# Benchtop pH meter with magnetic stirrer

## Who and why
- Teaching, water and food laboratories measure many small samples a day. They want a meter, a stirrer and an electrode arm as one tidy set.
- Volume: 3,000 sets a year. Mid-priced: cost matters, but readings come first.

## In the box
- Meter, stirrer, arm, pH electrode, temperature probe, 100 ml beaker, stir bar, two 50 ml buffer bottles and a wet-storage vessel for the electrode, all with a place on the set.

## Targets
- Width at most 370 mm; depth at most 240 mm over the sockets (the arm may overhang); meter at most 75 mm high.
- pH 0 to 14 within 0.01, corrected for temperature; samples at 0 to 80 °C.
- Stirs 100 ml of watery sample at up to 3,000 rpm.
- Arm carries three electrodes and the temperature probe, 150 g in all. It stays where it is left, with nothing to lock, and moves with at most 8 N.
- Electrodes stay within 5° of upright.
- At least 100 mm of vertical travel over the beaker; the arm also reaches a vessel on the bench in front.
- Lowering the arm fully into our beaker must not strike the glass bulb on the floor or the stir bar.
- Cloudy samples clog electrodes: users must refill and flush them by hand.
- Spills and wiping with 70% ethanol do no harm. Keys work in gloves.
- A failed stirrer can be swapped while the buyer keeps the meter.

## Must fit
- Electrodes with a 12 x 120 mm shaft, S7 screw head and BNC cable.
- Our 12 V, 1 A adaptor with 5.5 x 2.1 mm plug.
- Bottle necks of 28 mm size, 3.18 mm pitch.
- Computers by USB or RS232.

## Making it
- We assemble and test in house. Regional suppliers offer machining, casting, sheet metal, printing, plastics and rubber forming, glassblowing, springs, circuit boards and catalogue parts.

## Design

## What the arm and the input have to bear

The arm's load is 150 g, or 1.5 N. On a forearm of 155 mm that is 1.5 x 155 = 230 N mm, and the forearm and holder add roughly 50. The load also varies, from one electrode to three.

The electrical load is the glass bulb, at about 200 megohms. One picoampere of input current through it makes 0.2 mV, or 0.003 pH at 59 mV a unit. The amplifier therefore needs an input current far below that, a short guarded track and a shield can beside the BNC socket.

## Two housings on one plate

One housing 330 mm wide would need a single large mould, and a flooded stirrer would take the meter with it. I use two housings, each 164.5 x 195 mm, joined underneath by a 220 x 66 x 2 mm stainless plate. Two screws, the link cable's plug and the two probe plugs free the stirrer with its arm. The meter's outlet for it is a 3.5 mm jack, which the adaptor's 5.5 mm plug cannot enter.

The stirrer's deck holds the beaker platform, a dish, and wells for the bottles and storage tube. All are closed at the bottom, so a spill stays outside.

## Stirring through a closed deck

A shaft through the deck would need a seal under every spill. Instead a small 12 V motor turns two 10 x 3 mm magnets, one north up and one south up, beneath an unbroken platform. The rotor's top is at 38.7 mm and the underside of the platform at 40.15 mm, which leaves 1.45 mm of running clearance. The bar lies 6.5 mm above the magnets. A steel disc closes their field below. The motor runs free at 5,000 rpm, two thirds above the speed asked.

## An arm that keeps the bulb upright

A post with a sliding clamp is simple. But it serves only one radius: set for the beaker, 141 mm from the swivel, it stops short of the housing's front edge, 171 mm away, and cannot reach a vessel on the bench. A single hinged arm reaches further but tilts the electrode by as much as it turns, here 65°.

Two parallelograms in series solve both. The lower has 150 mm links and the upper 155 mm. The forearm swings from 33.5° above level to 31.5° below, so the holder travels 155 x (0.552 + 0.522) = 166 mm between stops.

Play in the pivots becomes tilt where the bars lie closest. The lower pair comes within 8.9 mm, so its running holes are reamed to 0.03 mm of play: five such fits give 0.15 / 8.9, or 1.0°. The upper pair closes to 9.4 mm at the bottom stop. Its moulded holes have 0.1 mm and only the wrist is reamed: 0.43 / 9.4 gives 2.6°.

The foot turns on a spigot braked by two O-rings. Its socket runs down into a ring on the floor tray, because 8 N sideways at the holder, up to 266 mm above it, puts about 2,130 N mm into it.

## Friction that survives wear

A spring alone cannot balance a load that changes by two electrodes, so friction holds the arm. One pivot of each parallelogram is clamped between two phenolic washers. At 230 N, with a mean radius of 4.4 mm and friction of 0.22, two faces hold 2 x 230 x 4.4 x 0.22 = 445 N mm.

A bare nut would lose that load within a few hundredths of a millimetre of wear. Seven disc springs in series are compressed 0.7 mm, so 0.1 mm of wear costs only about a seventh. A knob resets them. A tension spring in the forearm gives about 10 N on a 12.7 mm lever, or 130 N mm, and takes part of the weight off the hand.

## An electrode that can be flushed, and a guard for its bulb

A ceramic plug is the cheap liquid junction, but it clogs and cannot be opened. I grind a 1 in 10 taper on the glass body and fit a PTFE sleeve over a 1 mm port. Eased down 3 mm, it flushes the junction; an O-ring below the taper stops it. A tethered plug closes the fill hole.

The steel temperature probe guards the bulb. Its tip hangs 9.5 mm lower, so it lands on the beaker's floor while the bulb is still 5 mm above the 4.5 mm stir bar. With the tip only 6.5 mm lower, 2 mm would be left, and pivot play of 3.6° over the 27 mm between probe and electrode takes 1.7 mm of that.

A rubber cross in the holder grips the probe and up to three electrode caps.

## Keys and display on one slope

The face slopes at 12.7° for a standing reader. Dome switches have only 0.2 mm of travel. On a board screwed deep in the housing, the moulding's tolerances would use that up. So a 0.8 mm board is bonded directly under the embossed foil, and just 0.05 mm separates each 0.6 mm switch from its 0.65 mm pillow. The foil covers the board and its slot. The display sits behind a bonded window and a foam gasket squeezed from 1.5 to 1 mm.

## Making 3,000 sets

- **Housings:** injection-moulded ABS, 2.5 mm walls, drafted, with plumb cored bosses so that the sloping shells leave a simple mould.
- **Arm:** seven pieces in glass-filled nylon. Milling them would mean 21,000 pieces a year. Moulding asks for open sections, with walls of mostly 2.2 mm, and side slides for the pivots.
- **Flat metal:** joining plate, motor bracket, disc and display frame are laser-cut; only the frame is bent.
- **Electrode:** soda-lime glass worked on a glass lathe, annealed, drilled and ground.
- **Probe:** stainless 316 tube with a turned tip and collar.
- **Ware:** beaker, storage tube and caps are moulded in PP; the bottles are blown in PETG.
- **Bought:** display, motor, magnets, membrane bulb, thermistor, switches, sockets, S7 contact, disc springs, pins, screws and cables.

## Order of assembly

1. Fit lamp board, foils, socket, control board and motor drive to the stirrer shell; close it on its tray.
2. Slide the main board into the meter tray's socket panel. Fit key board, window, foil, gasket, display and frame to the shell; close it.
3. Screw on the joining plate and stick on the feet.
4. Build the arm from the foot up, with washers bonded to their links first; set each disc stack with its knob and drop the spigot into its socket.
5. Fuse the electrode, fill its stem, fit sleeve, ring and stopper, solder the contact and glue the cap. Pot the thermistor in its probe.
6. Stand the ware in place, seat the probes and plug in.

## Check against the brief

- **Size:** met. 329.5 mm wide, 212 mm deep over the BNC socket, meter 65 mm high.
- **pH within 0.01:** to be tested. Leakage through the soda-lime stem, in parallel with the bulb, is the main doubt in hot samples. The stem's resistance when hot has to be worked out against the bulb's; if it is too low, the inner tube needs a more resistive glass.
- **0 to 80 °C:** not met as drawn. The sleeve has 0.06 mm of interference on diameter and loses nearly all of it at 80 °C, even without creep. A spring or the like must be added to keep it pressed up the taper.
- **3,000 rpm:** to be tested with the bar in a full beaker.
- **Holds 150 g:** met by calculation, about 280 N mm against 445 at either clamp.
- **At most 8 N:** not met in every direction. A level pull on the fully extended arm turns the lower links at about 6.8 N with friction of 0.22. But drawing it back at one height turns both clamps. With the forearm 13.5° above level it turns 0.71 times as far as the lower links, and the holder moves 79 mm per radian of theirs: friction alone takes 445 x 1.71 / 79 = 9.6 N. Springs must carry more of the weight, so that the clamps can be looser, and the stops must keep the links further from one line. If the washers grip harder, the knob has to be eased.
- **Upright within 5°:** to be tested. Pivot play of 3.6°, 0.7° for the seat's draft and 0.5° for the spigot's play add up to 4.8° at worst, which leaves 0.2° for bending. That bending is not yet calculated; if it takes more, the under bar's holes must be reamed too.
- **Travel over the beaker:** met, 115 mm from the floor to the top stop, where the probe clears the rim by 47 mm.
- **Vessel in front:** met. The electrode reaches about 330 mm from the swivel, some 160 mm beyond the front edge.
- **Bulb guard:** not met as drawn. In a gentle landing the bulb stops 9.5 - 4.5 = 5 mm above the stir bar, and with all play one way 5 - 1.7 = 3.3 mm is left. But this works only with the temperature probe fully seated, and only the rubber's grip keeps a hard landing from pushing the probe up. Before release the probe must be held down in the holder, so that it can be neither pushed up nor left out, and the bulb must then come whole through hard landings. The model has no such fastening: it has still to be worked out, with room for the caps in the side seats and a way to free the probe when the arm has to go lower than its tip allows.
- **Refill and flush:** provided; hand forces to be tested.
- **Spills, ethanol and gloved keys:** to be tested.
- **Stirrer swap:** met.
- **Supply:** met, 3 W / 12 V = 0.25 A.
- **Fits and ports:** met for the 12 mm shafts, S7 head, BNC cable and bottle necks; not met as drawn for USB, RS232 and the adaptor, which have openings in the rear panel but no sockets in the model. Which sockets to buy, and where their pins enter the main board, has still to be worked out.
- **Cost:** not costed.

One trade-off remains. No electrode in the holder can come closer than about 110 mm to the swivel, and the storage tube stands 105 mm away. The user draws the electrode out by hand to store it.

design.py (build123d, millimetres) builds the pieces and their assembly, and ends with product, the parts list, where each made piece names the folder of its shop programs. Its other words: bodies: what moves as one, the first standing still; joins: how the copies of a body hold; joints: a tree, each at 0 in the pose drawn; after: joints that move first; holds_by: the pair that keeps a setting, or hand, or load; lifts_off: kept on by its weight, or free to be pulled out; loose: taken away before the rest moves; stops: copies that meet at the end of a range; loops: pins that close a linkage; springs: their two ends; cables: drawn only; order: each copy with the way it comes from, and how far; show: about six seconds of the product at work; comes_out: pulls right out; tube: a soft hose that may be pinched shut; bends: pressed aside as the other moves; limbs: a latch, tab or flap that bends as part of its piece; carries: the load of its use; yearly: how many are made in a year; spec: the ratings, loads, sizes and flows of such a product; harnesses: wires and cables with their ends, holds and runs, cut to length; fills: oil, gas, sand, potting or vacuum in a vessel, not drawn. Part 1 of 3:

FILE: design.py
"""Benchtop pH meter with a docked magnetic stirrer, a jointed electrode arm and its ware."""

from math import atan2, cos, degrees, hypot, radians, sin, tan

from build123d import *


# Housings: each has its origin on the bench, under the middle of its front edge
CASE_W, CASE_D, CASE_R, CASE_DRAFT = 164.5, 195, 4.5, 1.5
CASE_X = 82.5  # meter to the left, stirrer to the right
WALL = 2.5
COVE = 1.2  # radius of the mouldings' inside corners
DECK = [(0, 15), (97.5, 43), (195, 55)]  # the crowned top, as y and z
CONSOLE_BLEND, PLINTH_BLEND = 5, 2
FOOT_D, FOOT_H = 12, 3
FEET = [(side * x, y) for x, y in ((68, 12), (56, 185)) for side in (-1, 1)]
FLOOR = FOOT_H + WALL
SEAM, SEAM_GAP, LIP_TOP, SKIRT = 7.2, 0.5, 9.5, 1.1
BOSS_D, PILOT = 6.4, 2.3  # for 2.9 screws
SMALL_BOSS_D, SMALL_PILOT = 5, 1.8  # for 2.2 screws
PILLAR_BORE, PILLAR_WALL = 7, 2  # wells for the case screws
METER_SCREWS = [(x, y, z) for x in (-71, 71) for y, z in ((28, 11.5), (183, 41))]
STIRRER_SCREWS = [(-72, 28, 11.5), (58, 28, 29), (-71, 183, 41), (71, 183, 41)]
PLATE_W, PLATE_D, PLATE_T, PLATE_Y = 220, 66, 2, 70  # joining plate
PLATE_PITCH, PLATE_BOSS = (110, 34), 15

# Keypads lie in one sloping plane: each is an embossed foil on a thin board, bonded into a recess
SLOPE = 12.7
PANEL = Location((0, 20, 28.4), (SLOPE, 0, 0))
FOIL_T = 0.28
RECESS, EMBOSS, FOIL_R = 0.35, 0.65, 1.5
METER_FOIL = (118, 164)
METER_KEYS = {"user": (-41, 74.5, 13.5), "power": (41, 74.5, 13.5), "up": (-19, 60, 16), "down": (-19, 35, 16),
              "mode": (2, 47.5, 13), "escape": (18, 63.5, 18), "enter": (18, 31.5, 18)}  # x, y, diameter
KEY_NECKS, NECK_W = [("up", "down"), ("mode", "escape"), ("mode", "enter")], 3.5
STIRRER_FOIL, PLINTH_X = (35.5, 41.5), -47.5
PLINTH = PANEL * Pos(PLINTH_X, 0)
STIRRER_KEYS = {"stir": (-0.5, 21, 11.5), "faster": (9.5, 33, 11.5), "slower": (9.5, 9, 11.5)}
LAMPS = {f"lamp{k + 1}": (-12.5, 8 + 6.5 * k, 4) for k in range(5)}  # each under a small pillow of its own
SWITCH_H, KEY_TRAVEL = 0.6, 0.2  # dome switches, which stand inside the pillows
BOARD_T, KEY_BOARD_T, BOARD_R, BOARD_HOLE = 1.6, 0.8, 2, 2.4
KEY_BOARD, KEY_BOARD_Y, KEY_SLOT, KEY_SLOT_AT = (90, 52), 53, (24, 13), (0, 64)  # its plug passes the wall in the slot
LAMP_BOARD, LAMP_BOARD_Y, LAMP_SLOT, LAMP_SLOT_AT = (30, 34), 21, (9, 20), (-7, 21)  # the stirrer's keys and lamps
STIRRER_BOARD, STIRRER_BOARD_AT = (36, 62), (-50, 92, 27)  # hangs level under the deck
STIRRER_BOARD_HOLES = [(-14, -15), (14, -15), (-3, 5)]

# Display
VIEW, VIEW_Y = (97, 56), 116.5
WINDOW, WINDOW_T = (103, 62), 1
DISPLAY, DISPLAY_T, DISPLAY_SOCKET = (105.5, 67), 6.5, -30  # 4.3 inch module
DISPLAY_Y = VIEW_Y + 2.5  # its driver's ledge lies at the rear
PEG_D, PEG_END, PEG_PLAY = 2.4, -6, 0.15  # six pegs place it
GASKET_T, GASKET_SET = 1.5, 1
FRAME, FRAME_T, FRAME_LEG, FRAME_SCREW = (106, 70), 1, 9, (49, 5.5)  # two legs are bent level, for plumb screws
FRAME_TOP = -WALL - GASKET_SET - DISPLAY_T

# Main board and rear panel
MAIN_BOARD, MAIN_Y, MAIN_Z = (126, 76), 153, 10
MAIN_SCREWS = [(x, 120) for x in (-58, 0, 58)] + [(x, 185) for x in (-41.5, -9, 33.5)]  # the rear row stands between the sockets
REAR_W, REAR_TOP, REAR_Y = 126, 31, 194
SOCKETS = {"BNC": (-53, 7.5, 12.9), "RCA": (-33, 6.5, 11), "RS232": (-19, 7.5, 14, 15), "USB B": (2, 5.5, 13, 12),
           "USB A": (21, 3.6, 15.5, 8.5), "stirrer": (41, 4.5, 7), "DC": (55, 6, 10.5, 13)}  # x, height over the board, opening
LEGS = {"BNC": [(1, 0, 12.1, 0.9), (2, -2.54, 12.1, 0.9), (2, -5.08, 7, 2), (2, 5.08, 7, 2)],
        "RCA": [(1, 0, 9, 1.7), (2, -3.5, 3.5, 2.3), (2, 3.5, 3.5, 2.3)],
        "stirrer": [(1, 0, 9, 1.8), (2, 0, 4, 1.8), (3, 2.7, 6.5, 1.8)]}  # pin, x, distance from the rear edge, hole
BNC_THREAD_D, BNC_SHOULDER, BNC_THREAD_END, BNC_END, BNC_NUT_T = 12.7, 0.6, 9.3, 21.2, 2.4  # 1/2-28 UNEF; from the board's edge
JACK_END = 3  # flush with the panel
SHIELD, SHIELD_AT = (16.5, 3.6), (SOCKETS["BNC"][0] + 3, 14)  # a can over the electrode's amplifier
RS232_PEGS = [(SOCKETS["RS232"][0] + x * 5.08, MAIN_BOARD[1] / 2 - 7.6, 3.25) for x in (-1, 1)]  # RJ12
KEY_NETS = ["+5V", "GND", *[name.upper() for name in METER_KEYS]]
LAMP_NETS = ["+5V", "GND", *[name.upper() for name in STIRRER_KEYS | LAMPS]]
DISPLAY_NETS = ["+5V", "GND", "SCK", "MOSI", "CS", "DC", "LIGHT"]
LINK_X, LINK_Z, LINK_HOLE = -30, 20, 8.3  # the stirrer's socket

# Stirrer deck and drive
PLATFORM, PLATFORM_X, PLATFORM_Y, PLATFORM_Z = 79, 30.5, 53.5, 43
PLATFORM_FOIL, PLATFORM_FOIL_T = 75.5, 0.3
DISH, DISH_Y, DISH_FLOOR = (46, 19), 114.5, 42
WELLS = [(5.5, 160, 44, 31), (51.5, 120, 44, 25), (45.5, 162, 21, 28), (7.5, 116, 26, 28)]  # x, y, diameter, floor
MOTOR_Z, MOTOR_PITCH, MOTOR_SHAFT_D = 29, 17, 2  # 300 size can
BRACKET, BRACKET_T, BRACKET_PITCH, LOCK_T = (58, 26), 1.5, 48, 0.5
ROTOR_D, ROTOR_Z, HUB_D = 33, 35.7, 6
DISC_D, DISC_BORE, DISC_T = 31, 6.2, 1.5  # closes the magnets' field
MAGNET_D, MAGNET_T, MAGNET_X = 10, 3, 9  # one north up, one south up

# Arm: pivots as (outward, up)
SWIVEL_X, SWIVEL_Y, SWIVEL_Z, ARM_TURN = -59.5, 171, 56.5, -53
SPIGOT_D, SPIGOT_L, SPIGOT_BORE = 11, 23, 5.4
CORD, GROOVE_W = 1.5, 2  # of the O-rings that brake the swivel and the junction sleeve
SWIVEL_RING_D, SWIVEL_GROOVES = 8.5, (-16, -19.5)  # squeezed 20%, the two hold about 280 N mm
STAY_D, STAY_BORE, STAY_RING = 14.8, 11, 5  # the spigot's socket runs on down into a ring on the tray
REACH, LOWER, RAISE = 80, 45, 20  # travels in degrees
DIP, DIP_REACH = 24, 3  # these put the probes in the middle of the beaker
LOWER_L, LOWER_ANGLE, UPPER_L, UPPER_ANGLE = 150, 124.5, 155, 13.5
SHOULDER, FOOT_WALLS = (20, 18), (25, 22)  # on the foot: the pivot, and the heights of its rear and front walls
REAR_OFFSET, UNDER_OFFSET = (-19, 12), (2.5, -12.5)  # from each link to its bar
ELBOW_PIVOT = (8, 23)  # from the lower link's upper end
WRIST = (-53, 18)  # on the head
FLANGE, ARM_DRAFT, EAR = 2.2, 0.5, 4.2
SMALL_COVE = 0.7  # inside corners that a link swings past, or in a narrow room
LINK_HALF, ELBOW_HALF, FOOT_HALF, UNDER_HALF, REAR_HALF = 11, 14, 8.5, 8.5, 5.5
PIN_D, KNURL, BOLT_HOLE, HEX_SEAT = 3, 0.1, 3.2, 5.65
BUSH_D, BUSH_SHORT = 4, 0.3  # each friction pivot turns on a steel bush round its bolt
REAMED, MOULDED = 0.03, 0.1  # play of the pivots: those of the lower links and the wrist are reamed, as the probes magnify it
LOWER_WEB = [(1, 7.5), (56, 12), (144, 0)]
UPPER_WEB = [(-2, 9), (70, 14), (150, 5.5)]
UNDER_WEB = [(3, 3.5), (77, -8), (152, 3.5)]
TAIL, BAR_R, BAR_ROOT = 14, 3, 6  # the rear bar is deepest at its root; its tail meets the foot's walls
HORN, STOP_WALL = 8, 3.2  # the upper link's horns meet the elbow's wall this far behind the pivot
ELBOW_WALL = (6.5, 29)  # its lower and upper edge
# The rear wall and the front wall that keep the upper link's flanges apart under the clamp
LINK_WALLS = [[(-4.5, -3), (-2.7, -3), (-2.6, 6.8), (-1, 6.8), (-1, 8.8), (-2.8, 8.8), (-4.6, 6.2)], [(3.1, -4), (5, -4), (5.15, 8.5), (2.95, 8.5)]]
WASHER_D, WASHER_BORE, WASHER_T, WASHER_SEAT = 12, 4.4, 1, 0.3  # a pair holds 450 N mm; bonded in their seats, they enter the forks with 0.1 a side
LEAD_IN = 20  # degrees, at the mouths of the forks
SLEEVE_D, SLEEVE_L = 5, 2 * (LINK_HALF - FLANGE)
KNOB_D, KNOB_H, INSERT_D, INSERT_L = 20, 11.5, 4, 6
THRUST_T, CONES, CONE_FREE, CONE_SET = 0.8, 7, 0.7, 0.6  # under each knob, disc springs in series between two thrust washers are set 0.7 short and give 230 N
SPRING_PINS = (10, 1), (66, 15)  # on the upper link and on the under bar
SPRING_D, SPRING_WIRE, SPRING_COILS, SPRING_FREE = 6.5, 0.8, 36, 39.5  # inside its hooks
CLIPS, CLIP_GAP, CLIP_BORE = [(28, 2, 25), (82, 7.5, 18)], 55, 3.8  # place and slant on the upper link's far side; the cables slide in them
HEAD_H, HEAD_DRAFT, LEDGE, NECK_X = 14.5, 0.7, 1.5, -45
HEAD_OUTLINE = [(7.5, 6), (3, 19.5), (-33, 19.5), (-37, 11), (NECK_X, 11)]
SEATS = [(0, 0, 0), (-15.5, 11.5, 90), (-15.5, -11.5, -90)]  # x, y and the way each opens
SEAT_D, SEAT_HOLE, SEAT_SLOT = 16.3, 12.4, 10.4  # electrode 12 hole
PROBE_X, PROBE_HOLE, MOUTH = -27, 4.5, 0.6
PAD_W, PAD_NOSE, PAD_BITE, PAD_Z = 4, 2, 0.4, 3  # a rubber cross in the head presses each probe against its seat
PAD_DRAFT = 3  # of the pad and its pocket, whose core shuts on the cavity in the seats' windows

# Electrode: z = 0 under its cap
GLASS = "soda-lime glass"
SHAFT_D, SHAFT_TOP, SHAFT_END, ELECTRODE_L = 12, 10, -106, 121  # electrode 12 x 120 below the plug's ring
TAPER = [(4.2, -90), (3.75, -99)]  # 1 in 10
KEEPER_D, KEEPER_ROOT, KEEPER_Z = 5.5, 2.9, -102.7  # an O-ring in a groove under the taper brakes the sleeve and stops it
GLASS_OUTER = [(6, SHAFT_TOP), (6, -79), (4.35, -87), *TAPER, (3.6, KEEPER_Z + 1.2), (KEEPER_ROOT, KEEPER_Z + 0.9), (KEEPER_ROOT, KEEPER_Z - 0.9),
               (3.5, KEEPER_Z - 1.1), (3.5, SHAFT_END)]
GLASS_INNER = [(5, SHAFT_TOP), (5, -79), (3.4, -87), (2.8, -98), (1.8, -100), (1.8, SHAFT_END)]
BULB_D, STEM_D, STEM_WALL, STEM_TOP, STEM_JOINT = 7, 3.6, 0.5, 7, -84
FILL_Z, FILL_D, PORT_Z, PORT_D = -13, 3.5, -94.5, 1
COLLAR_D, COLLAR_END, COLLAR_GRIP = 11.5, -103.5, 0.03
COLLAR_LIFT, SKIRT_BORE, OUTLET_D, OUTLET_Z = 3, 8.3, 1.2, -100.5  # its skirt slides on the O-ring, and lets the filling out above it
CAP_D, CAP_H, S7_D, S7_TOP, CONTACT_D = 16, 25, 12, 33, 8.4  # S7 screw head
REFERENCE_X, RING_T, ELECTRODE_TURN = -3.4, 1, -12
WIRE_D, BEAD_D, CUP = 0.5, 1.4, (11, 13.5)  # each element's platinum lead passes the stopper in a glass seal, and is soldered above it
SQUEEZE = 0.3  # of the stopper and the fill plug on the glass

# Temperature probe: z = 0 under its collar
PROBE_D, PROBE_WALL, PROBE_END, PROBE_GRIP = 4, 0.4, -139.5, 9  # it meets the beaker's floor with the bulb 5 over the stir bar
TIP_L, TIP_R, TIP_PLUG_D, TIP_PLUG_L = 3, 1.5, 3, 2
FERRULE_D, FERRULE_H, FERRULE_BORES, CHAMFER = 11, 17.5, (4.1, 6.1), 0.5
RELIEF_D, RELIEF_R, RELIEF_END = 6, 20, (-40, 38.5)
CABLE_D, RCA_PLUG_L = 3, 34

# Ware
BEAKER_X, BEAKER_Y, BEAKER_H, BEAKER_WALL = 25.5, 59, 71, 1.2
BEAKER_FOOT = 1  # a ring that keeps the gate's stub off the platform
SPOUT, SPOUT_TURN = [(45, 28), (BEAKER_H, 42)], -105  # heights, and the V's point at each
BOTTLE_D, BOTTLE_H, BOTTLE_WALL, NECK_D, NECK_PITCH = 40, 79, 1.2, 27.4, 3.18  # 28 mm bottle neck, 8 threads an inch
LID_H, LID_WALL, NECK_THREAD_L, TUBE_THREAD_L = 20, 2, 10, 8
LINER_T, LINER_SET, LINER_TIGHT = 2, 1.4, 0.4  # foam in each bottle's cap
TUBE_D, TUBE_H, TUBE_PITCH, TUBE_LID_H = 19, 96, 1.5, 14
GLAND_SET, GLAND_BORE = 1.6, 11.4  # the tube's liner is a rubber ring that seals on the electrode and holds it
GATE_POCKET = 1  # in the tube's base, where it keeps the gate's stub off the well's floor
BAR_D, BAR_L = 4.5, 15  # stir bar

UP = (Align.CENTER, Align.CENTER, Align.MIN)
DOWN = (Align.CENTER, Align.CENTER, Align.MAX)


def polar(length, angle):
    return length * cos(radians(angle)), length * sin(radians(angle))


def plus(*points):
    return tuple(map(sum, zip(*points)))


def lean(height, angle):
    return height * tan(radians(angle))


def rounded(points):
    """A face through corners (x, y) or (x, y, radius)."""
    with BuildSketch() as face:
        Polygon(*[p[:2] for p in points], align=None)
        for x, y, radius in (p for p in points if len(p) == 3):
            fillet(face.vertices().sort_by_distance((x, y, 0))[0], radius)
    return face.sketch


def turned(points):
    """A solid of revolution about z through corners (r, z) or (r, z, radius)."""
    with BuildPart() as solid:
        with BuildSketch(Plane.XZ):
            add(rounded(points))
        revolve(axis=Axis.Z)
    return solid.part


def drafted(d, bottom, top, draft, *radius):
    """A round of diameter d at its bottom, which widens upward by the draft; radius: of its lower edge."""
    return turned([(0, bottom), (d / 2, bottom, *radius), (d / 2 + lean(top - bottom, draft), top), (0, top)])


# ---------------------------------------------------------------- housings

def case_block(inset, bottom, top):
    """The housing's plan, leaning in above the seam."""
    with BuildPart() as block:
        with BuildSketch(Plane.XY.offset(bottom)):
            with Locations((0, CASE_D / 2)):
                RectangleRounded(CASE_W - 2 * inset, CASE_D - 2 * inset, max(CASE_R - inset, 2.5 * COVE))
        extrude(amount=top - bottom, taper=CASE_DRAFT)
    return block.part


def deck_of(body):
    return body.faces().filter_by(GeomType.CYLINDER).sort_by(SortBy.AREA)[-1]


def case_body(inset):
    with BuildPart() as body:
        with BuildSketch(Plane.YZ):
            with BuildLine():
                deck = ThreePointArc(*[(y, z - inset) for y, z in DECK])
                Polyline(deck @ 1, (CASE_D, 0), (0, 0), deck @ 0)
            make_face()
        extrude(amount=CASE_W, both=True)
        add(case_block(inset, SEAM + SEAM_GAP, 58), mode=Mode.INTERSECT)
        fillet(deck_of(body).edges(), COVE if inset else 2)
    return body.part


def plinth(plane, size, slopes, depth, inset):
    """A raised pad whose top lies on the plane; slopes: of its front, its sides and its back."""
    with BuildPart() as pad:
        for down in (inset, depth + inset):
            front, side, back = (lean(down, a) - inset / cos(radians(a)) for a in slopes)
            with BuildSketch(plane.offset(-down)):
                with Locations((0, (back - front) / 2)):
                    Rectangle(size[0] + 2 * side, size[1] + front + back)
        loft(ruled=True)
        fillet(pad.edges() - pad.edges().group_by(Axis(plane.origin, plane.z_dir))[0], COVE)
    return pad.part


def foil_plane(x, foil):
    """The middle of a keypad's recess."""
    return Plane(PANEL * Pos(x, foil[1] / 2))


def recess(plane, size, depth):
    """A shallow seat on the plane, open enough to leave the mould on the slope."""
    with BuildPart() as seat:
        with BuildSketch(plane):
            RectangleRounded(size[0] + 0.4, size[1] + 0.4, FOIL_R + 0.2)
        extrude(amount=depth + 0.2, taper=-15)
    return seat.part


def shell(outer, room, screws, small_screws):
    """A housing's upper half, with cored bosses for the screws and a rebate for the tray's lip."""
    with BuildPart() as hollow:
        add(room)
        for places, boss, pilot in ((screws, BOSS_D, PILOT), (small_screws, SMALL_BOSS_D, SMALL_PILOT)):
            for x, y, z in places:
                with Locations((x, y)):
                    add(drafted(boss, z, 70, 0.5) - drafted(pilot, z, 70, 0), mode=Mode.SUBTRACT)
        add(case_block(SKIRT, SEAM + SEAM_GAP, LIP_TOP))
    with BuildPart() as half:
        add(outer)
        add(hollow.part, mode=Mode.SUBTRACT)
    return half.part


def key_pocket(panel, board, y, slot, slot_at):
    """The room for a key board, which lies flush with the foil's seat, and the slot for its plug."""
    with BuildPart() as pocket:
        add(recess(Plane(panel * Pos(0, y, -KEY_BOARD_T)), board, KEY_BOARD_T))
        with BuildSketch(Plane(panel * Pos(*slot_at, -KEY_BOARD_T))):
            RectangleRounded(*slot, 1)
        extrude(amount=WALL + 0.5, dir=(0, 0, -1))
    return pocket.part


def display_pegs():
    """They hang plumb from the sloping wall, so the front ones touch at their roots and the rear ones at their tips."""
    x, y = (size / 2 + PEG_PLAY + PEG_D / 2 for size in DISPLAY)
    places = [(side * x, 0, PEG_END) for side in (-1, 1)] + [(side * x / 2, *edge) for side in (-1, 1) for edge in ((-y, -WALL), (y, PEG_END))]
    with BuildPart() as pegs:
        with Locations(*[(PANEL * Pos(0, DISPLAY_Y) * Pos(place)).position for place in places]):
            add(drafted(PEG_D - 0.1, -6, 6, 0.5))
        split(bisect_by=Plane(PANEL).offset(PEG_END))
        split(bisect_by=Plane(PANEL).offset(0.5 - WALL), keep=Keep.BOTTOM)
    return pegs.part


def rear_panel(play):
    """The outline of the tray's socket panel, as x and z."""
    x, top = REAR_W / 2 + play, REAR_TOP + play
    return rounded([(-x - 1, FOOT_H + 1), (x + 1, FOOT_H + 1), (x, top, 2), (-x, top, 2)])


def on_frame_leg(side, length):
    """As y and z, so far out along the display frame's front (-1) or rear leg (1)."""
    return plus((side * FRAME[1] / 2, 0), polar(side * length, -SLOPE))


FRAME_PLACE = PANEL * Pos(0, DISPLAY_Y, FRAME_TOP - FRAME_T / 2)
FRAME_HOLES = [Location((x * FRAME_SCREW[0], *on_frame_leg(y, FRAME_SCREW[1])), (-SLOPE, 0, 0)) for x in (-1, 1) for y in (-1, 1)]
FRAME_SCREWS = [tuple((FRAME_PLACE * hole * Pos(0, 0, FRAME_T / 2)).position) for hole in FRAME_HOLES]
STIRRER_BOARD_SCREWS = [plus(STIRRER_BOARD_AT, (x, y, 0)) for x, y in STIRRER_BOARD_HOLES]


def meter_body(inset):
    with BuildPart() as body:
        add(case_body(inset))
        add(plinth(foil_plane(0, METER_FOIL).offset(RECESS), plus(METER_FOIL, (5, 5)), (32, 40, 17), 13, inset + RECESS * bool(inset)))
        if not inset:
            fillet(deck_of(body).inner_wires().edges(), CONSOLE_BLEND)
    return body.part


def make_meter_shell():
    with BuildPart() as top:
        add(shell(meter_body(0), meter_body(WALL), METER_SCREWS, FRAME_SCREWS))
        add(display_pegs())
        with BuildSketch(Plane(PANEL * Pos(0, KEY_BOARD_Y, 0.2 - WALL))):
            RectangleRounded(*plus(KEY_BOARD, (5, 5)), 4)
        extrude(amount=-0.2 - KEY_BOARD_T, taper=45)  # keeps the wall even under the key board
        add(key_pocket(PANEL, KEY_BOARD, KEY_BOARD_Y, KEY_SLOT, KEY_SLOT_AT), mode=Mode.SUBTRACT)
        add(recess(foil_plane(0, METER_FOIL), METER_FOIL, RECESS), mode=Mode.SUBTRACT)
        add(recess(Plane(PANEL * Pos(0, VIEW_Y, -WINDOW_T)), WINDOW, WINDOW_T), mode=Mode.SUBTRACT)
        with BuildSketch(Plane(PANEL)):
            with Locations((0, VIEW_Y)):
                RectangleRounded(*plus(VIEW, (1, 1)), 1)
        extrude(amount=WALL + 0.5, dir=(0, 0, -1), mode=Mode.SUBTRACT)
        with BuildSketch(Plane.XZ.offset(-CASE_D)):
            add(rear_panel(0.2))
        extrude(amount=WALL + 1.5, mode=Mode.SUBTRACT)
    return top.part


PLATFORM_TOP = Plane.XY.offset(PLATFORM_Z).shift_origin((PLATFORM_X, PLATFORM_Y, PLATFORM_Z))
SOCKET_FLOOR = SWIVEL_Z - SPIGOT_L - 0.3
SPIGOT_TIP = SPIGOT_D - 2 * lean(SPIGOT_L, ARM_DRAFT)


def dish(inset):
    """The dish in the deck, or with the wall as inset what it takes from the room."""
    with BuildPart() as hollow:
        with BuildSketch(Plane.XY.offset(DISH_FLOOR - inset)):
            with Locations((PLINTH_X, DISH_Y)):
                RectangleRounded(DISH[0] + 2 * inset, DISH[1] + 2 * inset, 1.5 + inset)
        extrude(amount=12, taper=-6)
        fillet(hollow.edges().group_by(Axis.Z)[0], COVE + inset / 2)
    return hollow.part


def stirrer_body(inset):
    """The stirrer's outside, or with the wall as inset its room."""
    under = inset + RECESS * bool(inset)
    with BuildPart() as body:
        add(case_body(inset))
        add(plinth(PLATFORM_TOP, (PLATFORM, PLATFORM), (18, 17, 17), 28, under))
        add(plinth(foil_plane(PLINTH_X, STIRRER_FOIL).offset(RECESS - KEY_BOARD_T * bool(inset)), plus(STIRRER_FOIL, (4, 4)), (32, 25, 25), 11, under))
        if not inset:
            fillet(deck_of(body).inner_wires().edges(), PLINTH_BLEND)
        for x, y, d, floor in WELLS:
            with Locations((x, y)):
                add(drafted(d - 0.7 + 1.8 * inset, floor - inset, 60, 1, COVE + inset), mode=Mode.SUBTRACT)
        add(dish(inset), mode=Mode.SUBTRACT)
        with Locations((SWIVEL_X, SWIVEL_Y)):
            if not inset:
                add(drafted(16.5, 51, SWIVEL_Z, -3))
            add(drafted(SPIGOT_TIP + 0.2 + 1.8 * inset, SOCKET_FLOOR - inset, 60, ARM_DRAFT), mode=Mode.SUBTRACT)
        if inset == WALL:
            rims = [wire for wire in deck_of(body).inner_wires() if wire.bounding_box().min.Y > PLATFORM_Y]  # of the wells, the dish and the socket
            fillet([edge for wire in rims for edge in wire.edges()], COVE)
    return body.part


BRACKET_SCREWS = [(PLATFORM_X + x * BRACKET_PITCH / 2, PLATFORM_Y, MOTOR_Z + BRACKET_T) for x in (-1, 1)]
LINK_SOCKET = Location((LINK_X, CASE_D - lean(LINK_Z - SEAM - SEAM_GAP, CASE_DRAFT), LINK_Z), (CASE_DRAFT - 90, 0, 0))


def make_stirrer_shell():
    with BuildPart() as top:
        add(shell(stirrer_body(0), stirrer_body(WALL), STIRRER_SCREWS + BRACKET_SCREWS, STIRRER_BOARD_SCREWS))
        with Locations((SWIVEL_X, SWIVEL_Y)):
            add(drafted(STAY_D, FLOOR + 0.5, SOCKET_FLOOR - WALL, ARM_DRAFT) - drafted(STAY_BORE, FLOOR, SOCKET_FLOOR - WALL, -ARM_DRAFT))
            add(drafted(SPIGOT_D, SWIVEL_Z - 1.2, SWIVEL_Z, 25), mode=Mode.SUBTRACT)  # leads the O-rings in
        add(recess(foil_plane(PLINTH_X, STIRRER_FOIL), STIRRER_FOIL, RECESS), mode=Mode.SUBTRACT)
        add(recess(PLATFORM_TOP.offset(-PLATFORM_FOIL_T), (PLATFORM_FOIL, PLATFORM_FOIL), PLATFORM_FOIL_T), mode=Mode.SUBTRACT)
        add(key_pocket(PLINTH, LAMP_BOARD, LAMP_BOARD_Y, LAMP_SLOT, LAMP_SLOT_AT), mode=Mode.SUBTRACT)
        with Locations(Location((LINK_X, CASE_D, LINK_Z), (90, 0, 0))):
            Cylinder(LINK_HOLE / 2, 8, mode=Mode.SUBTRACT)
    return top.part


def tray(screws, side):
    """A housing's floor."""
    plate_x = side * (CASE_X - PLATE_PITCH[0] / 2)
    with BuildPart() as floor:
        with BuildSketch(Plane.XY.offset(SEAM)):
            with Locations((0, CASE_D / 2)):
                RectangleRounded(CASE_W, CASE_D, CASE_R)
        extrude(amount=FOOT_H - SEAM, taper=3)
        fillet(floor.edges().group_by(Axis.Z)[0], 1.2)
        add(case_block(SKIRT + 0.15, SEAM, LIP_TOP))
        with BuildSketch(Plane.XY.offset(LIP_TOP)):
            with Locations((0, CASE_D / 2)):
                RectangleRounded(CASE_W - 2 * WALL, CASE_D - 2 * WALL, CASE_R - WALL)
        extrude(amount=FLOOR - LIP_TOP, taper=1, mode=Mode.SUBTRACT)
        with Locations((side * (CASE_X - PLATE_W / 4 - 2), PLATE_Y, FLOOR)):
            Box(PLATE_W / 2, PLATE_D + 4, PLATE_T, align=UP)
        with Locations((side * CASE_X, PLATE_Y, FOOT_H + PLATE_T)):
            Box(PLATE_W + 0.6, PLATE_D + 0.6, PLATE_T, align=DOWN, mode=Mode.SUBTRACT)
        with Locations(*[(plate_x, PLATE_Y + y * PLATE_PITCH[1] / 2) for y in (-1, 1)]):
            add(drafted(BOSS_D, FLOOR, PLATE_BOSS, -1))
            add(drafted(PILOT, FOOT_H, PLATE_BOSS, 0), mode=Mode.SUBTRACT)
        for x, y, z in screws:
            flare = 2 * lean(z - FOOT_H, 0.7)
            with Locations((x, y)):
                add(drafted(PILLAR_BORE + 2 * PILLAR_WALL + flare, FOOT_H + 1, z, -0.7))
                add(drafted(PILLAR_BORE + flare, FOOT_H, z - PILLAR_WALL, -0.7), mode=Mode.SUBTRACT)
                add(drafted(3.2, FOOT_H, z, 0), mode=Mode.SUBTRACT)
    return floor.part


def make_stirrer_tray():
    with BuildPart() as floor:
        add(tray(STIRRER_SCREWS, -1))
        with Locations((SWIVEL_X, SWIVEL_Y, FLOOR)):
            add(drafted(STAY_D + 4.2, 0, STAY_RING, -1) - drafted(STAY_D + 0.2, 0, STAY_RING, 3))
    return floor.part


def socket_openings():
    with BuildPart() as openings:
        with BuildSketch(Plane.XZ.offset(-REAR_Y)):
            for x, height, *size in SOCKETS.values():
                with Locations((x, MAIN_Z + BOARD_T + height)):
                    RectangleRounded(*size, 0.6) if size[1:] else Circle(size[0] / 2)
        extrude(amount=WALL)
    return openings.part


def make_meter_tray():
    with BuildPart() as panel:
        with BuildSketch(Plane.XZ.offset(-REAR_Y)):
            add(rear_panel(0))
        extrude(amount=WALL)
        with BuildSketch(Plane.YZ):
            Polygon((REAR_Y, FLOOR - 1), (REAR_Y, REAR_TOP), (REAR_Y - WALL + 0.4, REAR_TOP), (REAR_Y - WALL, FLOOR - 1), align=None)
        extrude(amount=CASE_W, both=True, mode=Mode.INTERSECT)
        add(socket_openings(), mode=Mode.SUBTRACT)
    with BuildPart() as floor:
        add(tray(METER_SCREWS, 1))
        add(panel.part)
        with Locations(*MAIN_SCREWS):
            add(drafted(SMALL_BOSS_D + 0.2, FLOOR, MAIN_Z, -1))
            add(drafted(SMALL_PILOT, FLOOR - 1, MAIN_Z, 0), mode=Mode.SUBTRACT)
    return floor.part


def flat(size, thickness, radius, holes=(), middle=(0, 0)):
    """A plate with round holes (x, y, d)."""
    with BuildPart() as plate:
        with BuildSketch():
            with Locations(middle):
                RectangleRounded(*size, radius)
            for x, y, d in holes:
                with Locations((x, y)):
                    Circle(d / 2, mode=Mode.SUBTRACT)
        extrude(amount=thickness)
    return plate.part


PLATE_HOLES = [(x * PLATE_PITCH[0] / 2, y * PLATE_PITCH[1] / 2, 3.3) for x in (-1, 1) for y in (-1, 1)]
LEG_HOLES = [(SOCKETS[name][0] + x, MAIN_BOARD[1] / 2 - back, d) for name, legs in LEGS.items() for _, x, back, d in legs]
BRACKET_HOLES = [(0, 0, 6.2), *[(x * MOTOR_PITCH / 2, 0, 2.2) for x in (-1, 1)], *[(x * BRACKET_PITCH / 2, 0, 3.2) for x in (-1, 1)]]
FRAME_OPENING, FRAME_HOLE, GASKET_OPENING = plus(DISPLAY, (-14, -14)), 2.6, plus(VIEW, (1, 0))


def make_joining_plate():
    return flat((PLATE_W, PLATE_D), PLATE_T, 4, PLATE_HOLES)


def make_display_frame():
    with BuildPart() as frame:
        with BuildSketch(Plane.YZ):
            with BuildLine():
                FilletPolyline(on_frame_leg(-1, FRAME_LEG), on_frame_leg(-1, 0), on_frame_leg(1, 0), on_frame_leg(1, FRAME_LEG), radius=1.5 * FRAME_T)
            trace(line_width=FRAME_T)
        extrude(amount=FRAME[0] / 2, both=True)
        fillet([e for e in frame.edges().filter_by(GeomType.LINE) if abs(e.center().Y) > FRAME[1] / 2 + FRAME_LEG - 1 and e.length < 2], 2)
        add(Pos(0, 0, -1) * flat(FRAME_OPENING, 2, 1.5), mode=Mode.SUBTRACT)
        with Locations(*FRAME_HOLES):
            Cylinder(FRAME_HOLE / 2, 2, mode=Mode.SUBTRACT)
    return frame.part


def make_motor_bracket():
    return flat(BRACKET, BRACKET_T, 5, BRACKET_HOLES)


def make_window():
    return flat(WINDOW, WINDOW_T, FOIL_R)


def make_display_gasket():
    with BuildPart() as gasket:
        add(flat(DISPLAY, GASKET_T, FOIL_R))
        add(flat(GASKET_OPENING, GASKET_T, FOIL_R, middle=(0, VIEW_Y - DISPLAY_Y)), mode=Mode.SUBTRACT)
    return gasket.part


def make_platform_foil():
    return flat((PLATFORM_FOIL, PLATFORM_FOIL), PLATFORM_FOIL_T, FOIL_R)


def make_main_board():
    return flat(MAIN_BOARD, BOARD_T, BOARD_R, [(x, y - MAIN_Y, BOARD_HOLE) for x, y in MAIN_SCREWS] + RS232_PEGS + LEG_HOLES)


def make_key_board():
    return flat(KEY_BOARD, KEY_BOARD_T, BOARD_R)


def make_lamp_board():
    return flat(LAMP_BOARD, KEY_BOARD_T, BOARD_R)


def make_stirrer_board():
    return flat(STIRRER_BOARD, BOARD_T, BOARD_R, [(x, y, BOARD_HOLE) for x, y in STIRRER_BOARD_HOLES])


def pillows(keys, necks, base):
    """The embossed keys of a foil, standing on z = base."""
    lines = [Edge.make_line(keys[a][:2], keys[b][:2]) for a, b in necks]
    with BuildPart() as raised:
        with BuildSketch(Plane.XY.offset(base)) as outline:
            for x, y, d in keys.values():
                with Locations((x, y)):
                    Circle(d / 2)
            for line in lines:
                SlotArc(line, NECK_W)
            if lines:
                fillet([v for v in outline.vertices() if any(line.distance_to(v) < NECK_W for line in lines)], 2)
        extrude(amount=EMBOSS, taper=35)
    return raised.part


def foil(size, keys, necks=()):
    with BuildPart() as sheet:
        add(flat(size, FOIL_T, FOIL_R, middle=(0, size[1] / 2)))
        add(pillows(keys, necks, FOIL_T))
        add(pillows(keys, necks, 0), mode=Mode.SUBTRACT)
    return sheet.part


def make_meter_foil():
    with BuildPart() as sheet:
        add(foil(METER_FOIL, METER_KEYS, KEY_NECKS))
        with BuildSketch():
            with Locations((0, VIEW_Y)):
                RectangleRounded(*VIEW, FOIL_R)
        extrude(amount=FOIL_T, mode=Mode.SUBTRACT)
    return sheet.part


def make_stirrer_foil():
    return foil(STIRRER_FOIL, STIRRER_KEYS | LAMPS)


def make_rotor():
    with BuildPart() as rotor:
        Cylinder(ROTOR_D / 2, MAGNET_T, align=UP)
        add(drafted(HUB_D - 0.1, -4.5, 0, 0.6))
        Cylinder(MOTOR_SHAFT_D / 2, 20, mode=Mode.SUBTRACT)  # the shaft's knurl bites into it
        with GridLocations(2 * MAGNET_X, 1, 2, 1):
            Cylinder(MAGNET_D / 2 + 0.1, 20, mode=Mode.SUBTRACT)
    return rotor.part


def make_backing_disc():
    return ring(DISC_BORE, DISC_D, DISC_T)


# ---------------------------------------------------------------- arm

REAR_PIVOT = plus(SHOULDER, REAR_OFFSET)
ELBOW = plus(SHOULDER, polar(LOWER_L, LOWER_ANGLE))
UPPER_PIVOT = plus(ELBOW, ELBOW_PIVOT)
UNDER_PIVOT = plus(UPPER_PIVOT, UNDER_OFFSET)
WRIST_PIVOT = plus(UPPER_PIVOT, polar(UPPER_L, UPPER_ANGLE))
HEAD_AT = (WRIST_PIVOT[0] - WRIST[0], WRIST_PIVOT[1] - WRIST[1])


def between_flanges(half, at=0, draft=ARM_DRAFT):
    """The room between two flanges that lie at y = ±half; it is a flange narrower at height at, and closes upward by the draft."""
    low, high = (half - FLANGE + lean(z, draft) for z in (60, -60))
    with BuildPart() as room:
        with BuildSketch(Plane.YZ):
            Polygon((-low, at - 60), (low, at - 60), (high, at + 60), (-high, at + 60), align=None)
        extrude(amount=200, both=True)
    return room.part


def across(face, half):
    """A side view (x, z), drawn out to y = ±half."""
    with BuildPart() as prism:
        with BuildSketch(Plane.XZ):
            add(face)
        extrude(amount=half, both=True)
    return prism.part


def holes(*places):
    """Cross holes (x, z, d)."""
    with BuildSketch() as face:
        for x, z, d in places:
            with Locations((x, z)):
                Circle(d / 2)
    return across(face.sketch, 20)


def band(upper, lower):
    """The face between two arcs."""
    with BuildSketch() as face:
        with BuildLine():
            a, b = ThreePointArc(*upper), ThreePointArc(*lower)
            Line(a @ 0, b @ 0)
            Line(a @ 1, b @ 1)
        make_face()
    return face.sketch


def sunk(arc, depth):
    return [(x, z - depth) for x, z in arc]


def crown_edges(body):
    """The two long edges of its curved top."""
    return body.faces().filter_by(GeomType.CYLINDER).sort_by(Axis.Z)[-1].edges().sort_by(SortBy.LENGTH)[-2:]


def channel(web, flange, half, bores):
    """A curved link: a web on top with broken edges, and two flanges that run into it with a radius."""
    with BuildPart() as room:
        add(across(band(sunk(web, FLANGE), sunk(web, 20)), half) & between_flanges(half))
        fillet(crown_edges(room), COVE)
    with BuildPart() as top:
        add(across(band(web, sunk(web, FLANGE + 1.5 * COVE)), half))
        chamfer(crown_edges(top), 0.8)
        add(room.part, mode=Mode.SUBTRACT)
    with BuildPart() as link:
        add(across(flange, half))
        add(between_flanges(half), mode=Mode.SUBTRACT)
        add(top.part)
        add(holes(*bores), mode=Mode.SUBTRACT)
    return link.part


def make_lower_link(play=REAMED):
    """Its web faces the front; the flanges clear the friction knob."""
    with BuildSketch() as flange:
        add(band(sunk(LOWER_WEB, 1.2), [(1, -2), (56, -2.5), (144, -3)]))
        add(rounded([(0, EAR), (0, -EAR), (14, -2), (26, -4), (33, -10.5, 1), (70, -9), (LOWER_L + 2, -10, 4), (LOWER_L + 2, 0), (LOWER_L, EAR), (125, 0)]))
        with Locations((0, 0), (LOWER_L, 0)):
            Circle(EAR)
        with Locations(polar(hypot(*REAR_OFFSET), LOWER_ANGLE - degrees(atan2(*REAR_OFFSET[::-1])))):
            Circle(5.5, mode=Mode.SUBTRACT)
    return channel(LOWER_WEB, flange.sketch, LINK_HALF, [(0, 0, PIN_D), (LOWER_L, 0, PIN_D + play)])


def horn(lift, *heights):
    """The points of the upper link that lie on the elbow's wall at this lift, by their heights over the pivot."""
    angle = UPPER_ANGLE + lift
    return [plus(polar(HORN, 180 - angle), polar(height, 90 - angle)) for height in heights]


def washer_seats(half):
    """In both flanks of a link, round its friction pivot."""
    with BuildPart() as seats:
        with Locations(Rot(90, 0, 0), Rot(-90, 0, 0)):
            add(drafted(WASHER_D + 0.2, half - WASHER_SEAT, half + 1, 3))
    return seats.part


def make_upper_link():
    with BuildSketch() as flange:
        add(band(sunk(UPPER_WEB, 1.2), [(-2, -7), (78, 1.5), (150, -3.5)]))
        add(rounded([(0, 7.5), (-1.8, 8.8), *horn(RAISE, 6, 3), (-7.3, 0), *horn(-LOWER, -4.5, -7), (5, -6), (5, 0)]))
        add(rounded([(145, 4), (145, -2.5), (UPPER_L, -EAR), (UPPER_L, EAR)]))
        with Locations((UPPER_L, 0)):
            Circle(EAR)
    with BuildPart() as link:
        add(channel(UPPER_WEB, flange.sketch, LINK_HALF, [(0, 0, BUSH_D + MOULDED), (*SPRING_PINS[0], PIN_D), (UPPER_L, 0, PIN_D)]))
        for wall in LINK_WALLS:
            add(across(rounded(wall), LINK_HALF - FLANGE / 2))
        add(washer_seats(LINK_HALF), mode=Mode.SUBTRACT)
    return link.part


def make_under_bar():
    """Drawn web up; it lies web down, inside the upper link."""
    with BuildSketch() as flange:
        add(band(sunk(UNDER_WEB, 1.2), [(3, -2.8), (77, -19), (152, -2.8)]))
        with Locations((0, 0), (UPPER_L, 0)):
            Circle(3.8)
        for x in (0, UPPER_L - 5):
            with Locations((x, -3.2)):
                Rectangle(5, 5.4, align=Align.MIN)
    bore, (x, z) = PIN_D + MOULDED, SPRING_PINS[1]
    return channel(UNDER_WEB, flange.sketch, UNDER_HALF, [(0, 0, bore), (UPPER_L, 0, bore), (x, -z, PIN_D)])


def make_rear_bar(play=REAMED):
    """A tapered H section with a knuckle at each pivot."""
    with BuildPart() as bar:
        with BuildSketch(Plane.XZ):
            with Locations(((LOWER_L - TAIL) / 2, 0)):
                SlotCenterToCenter(LOWER_L + TAIL, 2 * BAR_R)
            Polygon((0, -BAR_ROOT), (LOWER_L, -BAR_R), (LOWER_L, BAR_R), (0, BAR_ROOT), align=None)
            Circle(WASHER_D / 2 + 1)
        extrude(amount=REAR_HALF, both=True)
        for side in (Plane.XY, -Plane.XY):
            with BuildSketch(side.offset(1)):
                Rectangle(3 * LOWER_L, 2 * REAR_HALF - 6)
            extrude(amount=WASHER_D, taper=-1, mode=Mode.SUBTRACT)
        with Locations(Rot(90, 0, 0)):
            Cylinder(BUSH_D / 2 + FLANGE, 2 * REAR_HALF)
        with Locations(Location((LOWER_L, 0, 0), (90, 0, 0))):
            Cylinder(3.6, 2 * (ELBOW_HALF - FLANGE - 0.2))
        add(washer_seats(REAR_HALF), mode=Mode.SUBTRACT)
        add(holes((0, 0, BUSH_D + play), (LOWER_L, 0, PIN_D + play)), mode=Mode.SUBTRACT)
    return bar.part


def bolt_seat(x, z, half):
    """A boss on the near cheek that keeps the friction bolt's hexagon from turning."""
    with BuildPart() as boss:
        with BuildSketch(Plane.XZ.offset(half)):
            with Locations((x, z)):
                Circle(4.5)
                RegularPolygon(HEX_SEAT / 2, 6, major_radius=False, mode=Mode.SUBTRACT)
        extrude(amount=2)
    return boss.part


FOOT_FRONT, FOOT_STOP = plus(REAR_PIVOT, polar(-TAIL, LOWER_ANGLE), (BAR_R, 0))  # where the tail meets the front wall
FOOT_REAR = REAR_PIVOT[0] + polar(-TAIL, LOWER_ANGLE - REACH)[0] - BAR_R


def foot_room():
    """Between the foot's cheeks: the cup opens upward, the gap between its ears downward."""
    ahead = across(rounded([(FOOT_FRONT + FLANGE / 2, -40), (60, -40), (60, 70), (FOOT_FRONT + FLANGE / 2, 70)]), 20)
    with BuildPart() as room:
        add(between_flanges(FOOT_HALF, REAR_PIVOT[1] - WASHER_D / 4, -ARM_DRAFT) - ahead)
        add(between_flanges(FOOT_HALF, SHOULDER[1]) & ahead)
        with BuildSketch(Plane.XY.offset(REAR_PIVOT[1] + WASHER_D / 2 - 1.5)):
            Rectangle(2 * FOOT_FRONT - 2, 2 * (FOOT_HALF - FLANGE))
        extrude(amount=4, taper=-LEAD_IN)
    return room.part


def make_arm_foot(play=REAMED):
    front, rear, slant, (rear_top, front_top) = FOOT_FRONT, FOOT_REAR, lean(FOOT_STOP, 0.7), FOOT_WALLS
    outer = [(rear - FLANGE, rear_top), (rear - FLANGE + slant, 0, 1), (front + FLANGE - slant, 0, 1), (front + FLANGE, front_top)]
    with BuildSketch() as cheek:
        add(rounded([*outer, (9, 33), (REAR_PIVOT[0], 38, 5), (-5.5, 34)]))
        add(rounded([(12, 8), (SHOULDER[0] + 2, SHOULDER[1] - 4), (SHOULDER[0], SHOULDER[1] + 4.5), (12, 24)]))
        with Locations(SHOULDER):
            Circle(4.6)
        with Locations((rear - 1, rear_top - 3)):
            Circle(2.6)
    with BuildPart() as cup:
        add(across(rounded([(front - slant, FLANGE), (front, rear_top), (rear, rear_top), (rear + slant, FLANGE)]), FOOT_HALF) & foot_room())
        fillet(cup.edges() - cup.edges().group_by(Axis.Z)[-1], SMALL_COVE)
    with BuildPart() as foot:
        add(across(cheek.sketch, FOOT_HALF))
        add(foot_room(), mode=Mode.SUBTRACT)
        add(across(rounded([*outer, (0, front_top), (0, rear_top)]), FOOT_HALF) - cup.part)
        add(drafted(SPIGOT_TIP, -SPIGOT_L, 0, ARM_DRAFT))
        add(drafted(SPIGOT_BORE, -SPIGOT_L, FLANGE, ARM_DRAFT), mode=Mode.SUBTRACT)
        with Locations(*[(0, 0, z - GROOVE_W / 2) for z in SWIVEL_GROOVES]):
            add(ring(SWIVEL_RING_D, SPIGOT_D + 1, GROOVE_W), mode=Mode.SUBTRACT)
        add(bolt_seat(*REAR_PIVOT, FOOT_HALF))
        add(holes((*REAR_PIVOT, BUSH_D + play), (*SHOULDER, PIN_D + play)), mode=Mode.SUBTRACT)
    return foot.part


def elbow_room():
    """Between the elbow's cheeks, opening to both sides of its wall."""
    x, mouth, half = ELBOW_PIVOT[0] - HORN - STOP_WALL / 2, ELBOW_PIVOT[0] + WASHER_D / 2 + 1, ELBOW_HALF - FLANGE - 0.05
    throat = half + lean(mouth - x, ARM_DRAFT)
    side = [(x - 60, half + lean(60, ARM_DRAFT)), (x, half), (mouth, throat), (mouth + 4, throat + lean(4, LEAD_IN)), (x + 60, ELBOW_HALF)]
    with BuildPart() as room:
        with BuildSketch():
            Polygon(*[(x, -y) for x, y in side], *side[::-1], align=None)
        extrude(amount=80, both=True)
    return room.part


def make_elbow():
    wall, under, (low, high) = ELBOW_PIVOT[0] - HORN, plus(ELBOW_PIVOT, UNDER_OFFSET), ELBOW_WALL
    with BuildSketch() as cheek:
        add(rounded([(-21.5, 14.5), (-12, 23, 20), (-3, 29, 20), (10, 33, 9), (20, 24, 8), (14, 9), (9, 6.5), (4, 6, 2), (4, 0), (-4, -1), (-11, 7, 5), (-19, 8.5)]))
        with Locations((0, 0), REAR_OFFSET, under):
            Circle(EAR)
    cross_wall = across(rounded([(wall - STOP_WALL, low), (wall, low), (wall, high), (wall - STOP_WALL, high)]), ELBOW_HALF)
    with BuildPart() as forks:
        add(elbow_room() - cross_wall)
        fillet(forks.edges().filter_by(Axis.Z).filter_by_position(Axis.Z, low, high), SMALL_COVE)
    with BuildPart() as elbow:
        add(across(cheek.sketch, ELBOW_HALF))
        add(forks.part, mode=Mode.SUBTRACT)
        add(cross_wall)
        add(bolt_seat(*ELBOW_PIVOT, ELBOW_HALF))
        add(holes((0, 0, PIN_D), (*REAR_OFFSET, PIN_D), (*under, PIN_D), (*ELBOW_PIVOT, BUSH_D + MOULDED)), mode=Mode.SUBTRACT)
    return elbow.part


def seat():
    """One open seat of the head: a pocket for the cap over a hole for the shaft, with its slot toward +x."""
    with BuildPart() as room:
        add(drafted(SEAT_D, LEDGE, HEAD_H + 1, HEAD_DRAFT))
        add(drafted(SEAT_HOLE, 0, HEAD_H, HEAD_DRAFT))
        for z, width in ((0, SEAT_SLOT), (LEDGE, SEAT_HOLE)):
            with BuildSketch(Plane.XY.offset(z)):
                Rectangle(20, width, align=(Align.MIN, Align.CENTER))
            extrude(amount=HEAD_H + 1, taper=-HEAD_DRAFT)
    return room.part


def head_fork_room():
    return between_flanges(LINK_HALF, 0, 1)


HEAD_CORNERS = [(x, -y) for x, y in HEAD_OUTLINE[::-1]] + HEAD_OUTLINE
SEAT_PLACES = [Location((x, y, 0), (0, 0, turn)) for x, y, turn in SEATS]


def pad_outline(bite):
    """A cross whose four ends stand so far into the caps in the three seats and into the probe's stem."""
    (front, _, _), (middle, side, _), _ = SEATS
    with BuildSketch() as cross:
        with Locations((middle, 0)):
            Rectangle(PAD_W, 2 * (side - CAP_D / 2 + bite))
            Rectangle(front - CAP_D / 2 + bite - middle, PAD_W, align=(Align.MIN, Align.CENTER))
            Rectangle(middle - PROBE_X - PROBE_D / 2 + bite, PAD_NOSE, align=(Align.MAX, Align.CENTER))
    return cross.sketch


def pad_cross(bite, bottom):
    """It widens downward from the head's ceiling."""
    with BuildPart() as cross:
        with BuildSketch(Plane.XY.offset(HEAD_H - FLANGE)):
            add(pad_outline(bite))
        extrude(amount=bottom + FLANGE - HEAD_H, taper=-PAD_DRAFT)
    return cross.part


def make_grip_pad():
    """Its four ends are plumb."""
    ends = pad_outline(PAD_BITE).bounding_box()
    with BuildPart() as pad:
        add(Pos(0, 0, -PAD_Z) * pad_cross(PAD_BITE, PAD_Z))
        with Locations(ends.center()):
            Box(ends.size.X, ends.size.Y, 2 * HEAD_H, mode=Mode.INTERSECT)
        chamfer(pad.edges().group_by(Axis.Z)[-1], MOUTH)
    return pad.part

def head_pockets():
    """The head is cored from below."""
    with BuildPart() as pockets:
        with BuildSketch() as plan:
            offset(rounded(HEAD_CORNERS), -2, kind=Kind.INTERSECTION)
            with Locations(*SEAT_PLACES):
                Circle(SEAT_D / 2 + 2, mode=Mode.SUBTRACT)
            fillet(plan.vertices(), COVE)
            with Locations((PROBE_X, 0)):
                Circle(PROBE_HOLE / 2 + 1.8, mode=Mode.SUBTRACT)
        extrude(amount=HEAD_H - FLANGE, taper=HEAD_DRAFT)
        fillet(pockets.edges().group_by(Axis.Z)[-1], SMALL_COVE)
        add(pad_cross(PAD_BITE / 2, 0))
    return pockets.part


def make_arm_head(play=REAMED):
    under = plus(WRIST, UNDER_OFFSET)
    with BuildSketch() as ear:
        add(rounded([(NECK_X + 1, 1.3), (NECK_X + 1, 13), (NECK_X - 3, 13), (under[0] - 2, under[1] + 3), (under[0], 1.3)]))
        with Locations(under):
            Circle(EAR)
    with BuildSketch() as knuckle:
        add(rounded([(NECK_X + 1, 0), (NECK_X + 1, HEAD_H), (NECK_X - 2, HEAD_H + 0.5), (WRIST[0] + 3, WRIST[1]), (WRIST[0], WRIST[1] - 3.4),
                     (NECK_X - 0.6, HEAD_H - 3), (NECK_X - 0.4, 0)]))
        with Locations(WRIST):
            Circle(3.5)
    with BuildPart() as head:
        with BuildSketch():
            add(rounded([(x, y, 1.5) if x > -35 else (x, y) for x, y in HEAD_CORNERS]))
        extrude(amount=HEAD_H, taper=HEAD_DRAFT)
        chamfer(head.edges().group_by(Axis.Z)[-1], 0.8)
        with Locations(*SEAT_PLACES):
            add(seat(), mode=Mode.SUBTRACT)
            add(drafted(SEAT_D, HEAD_H - MOUTH - 0.2, HEAD_H, 45), mode=Mode.SUBTRACT)
        add(head_pockets(), mode=Mode.SUBTRACT)
        add(across(ear.sketch, LINK_HALF) - head_fork_room())
        add(across(knuckle.sketch, LINK_HALF) & head_fork_room())
        fillet(head.edges().filter_by_position(Axis.X, NECK_X - 3, NECK_X - 0.3).filter_by_position(Axis.Z, 2, HEAD_H - 2), SMALL_COVE)  # the roots of ears and knuckle
        with Locations((PROBE_X, 0)):
            add(drafted(PROBE_HOLE, 0, HEAD_H, -ARM_DRAFT), mode=Mode.SUBTRACT)
            add(drafted(PROBE_D, HEAD_H - MOUTH - 0.1, HEAD_H, 45), mode=Mode.SUBTRACT)
        add(holes((*WRIST, PIN_D + play), (*under, PIN_D)), mode=Mode.SUBTRACT)
    return head.part


def make_knob():
    with BuildPart() as knob:
        add(turned([(INSERT_D / 2, 0), (4.4, 0), (4.6, KNOB_H - 2), (7.6, KNOB_H - 2), (7.7, 0),
                    (KNOB_D / 2, 0), (KNOB_D / 2 - 0.15, KNOB_H, 1), (0, KNOB_H), (0, KNOB_H - 2), (1.8, KNOB_H - 2), (INSERT_D / 2, INSERT_L)]))
        with PolarLocations(KNOB_D / 2 + 0.5, 16, 180 / 16):
            add(drafted(2.2, 0, KNOB_H + 1, 1), mode=Mode.SUBTRACT)
    return knob.part


def ring(bore, d, height):
    with BuildPart() as tube:
        Cylinder(d / 2, height, align=UP)
        Hole(bore / 2)
    return tube.part


def make_friction_washer():
    return ring(WASHER_BORE, WASHER_D, WASHER_T)


def bush_length(half):
    return 2 * (half - BUSH_SHORT)


def make_shoulder_bush():
    return ring(BOLT_HOLE, BUSH_D, bush_length(FOOT_HALF))


def make_elbow_bush():
    return ring(BOLT_HOLE, BUSH_D, bush_length(ELBOW_HALF))


def make_pivot_sleeve():
    return ring(BOLT_HOLE, SLEEVE_D, SLEEVE_L)


SPRING_START, SPRING_END = (plus(pivot, polar(x, UPPER_ANGLE), polar(z, UPPER_ANGLE + 90)) for pivot, (x, z) in zip((UPPER_PIVOT, UNDER_PIVOT), SPRING_PINS))
SPRING_SPAN = Vector(SPRING_END) - Vector(SPRING_START)
SPRING_ANGLE = degrees(atan2(SPRING_SPAN.Y, SPRING_SPAN.X))
SPRING_L = round(SPRING_SPAN.length + PIN_D, 1)  # inside its hooks, which lie behind the pins


def make_spring():
    # The envelope of the coil and its hooks
    return ring(SPRING_D - 2 * SPRING_WIRE, SPRING_D, SPRING_L)


# ---------------------------------------------------------------- probes

def make_electrode_body():
    with BuildPart() as body:
        add(turned(GLASS_OUTER + GLASS_INNER[::-1]))
        for z, d in ((FILL_Z, FILL_D), (PORT_Z, PORT_D)):
            with Locations(Location((0, 0, z), (0, 90, 0))):
                Cylinder(d / 2, SHAFT_D, align=UP, mode=Mode.SUBTRACT)
    return body.part


def make_inner_tube():
    return ring(STEM_D - 2 * STEM_WALL, STEM_D, STEM_TOP - STEM_JOINT)


def make_junction_sleeve():
    (wide, top), (narrow, step) = TAPER
    r, c, skirt = COLLAR_D / 2, CHAMFER, SKIRT_BORE / 2
    with BuildPart() as sleeve:
        add(turned([(narrow - COLLAR_GRIP, step), (skirt, step), (skirt, COLLAR_END + 0.3), (skirt + 0.3, COLLAR_END), (r - c, COLLAR_END), (r, COLLAR_END + c),
                    (r, top - c), (r - c, top), (wide - COLLAR_GRIP, top)]))
        with Locations(Location((0, 0, OUTLET_Z), (90, 0, 0))):
            Cylinder(OUTLET_D / 2, 2 * COLLAR_D, mode=Mode.SUBTRACT)
    return sleeve.part
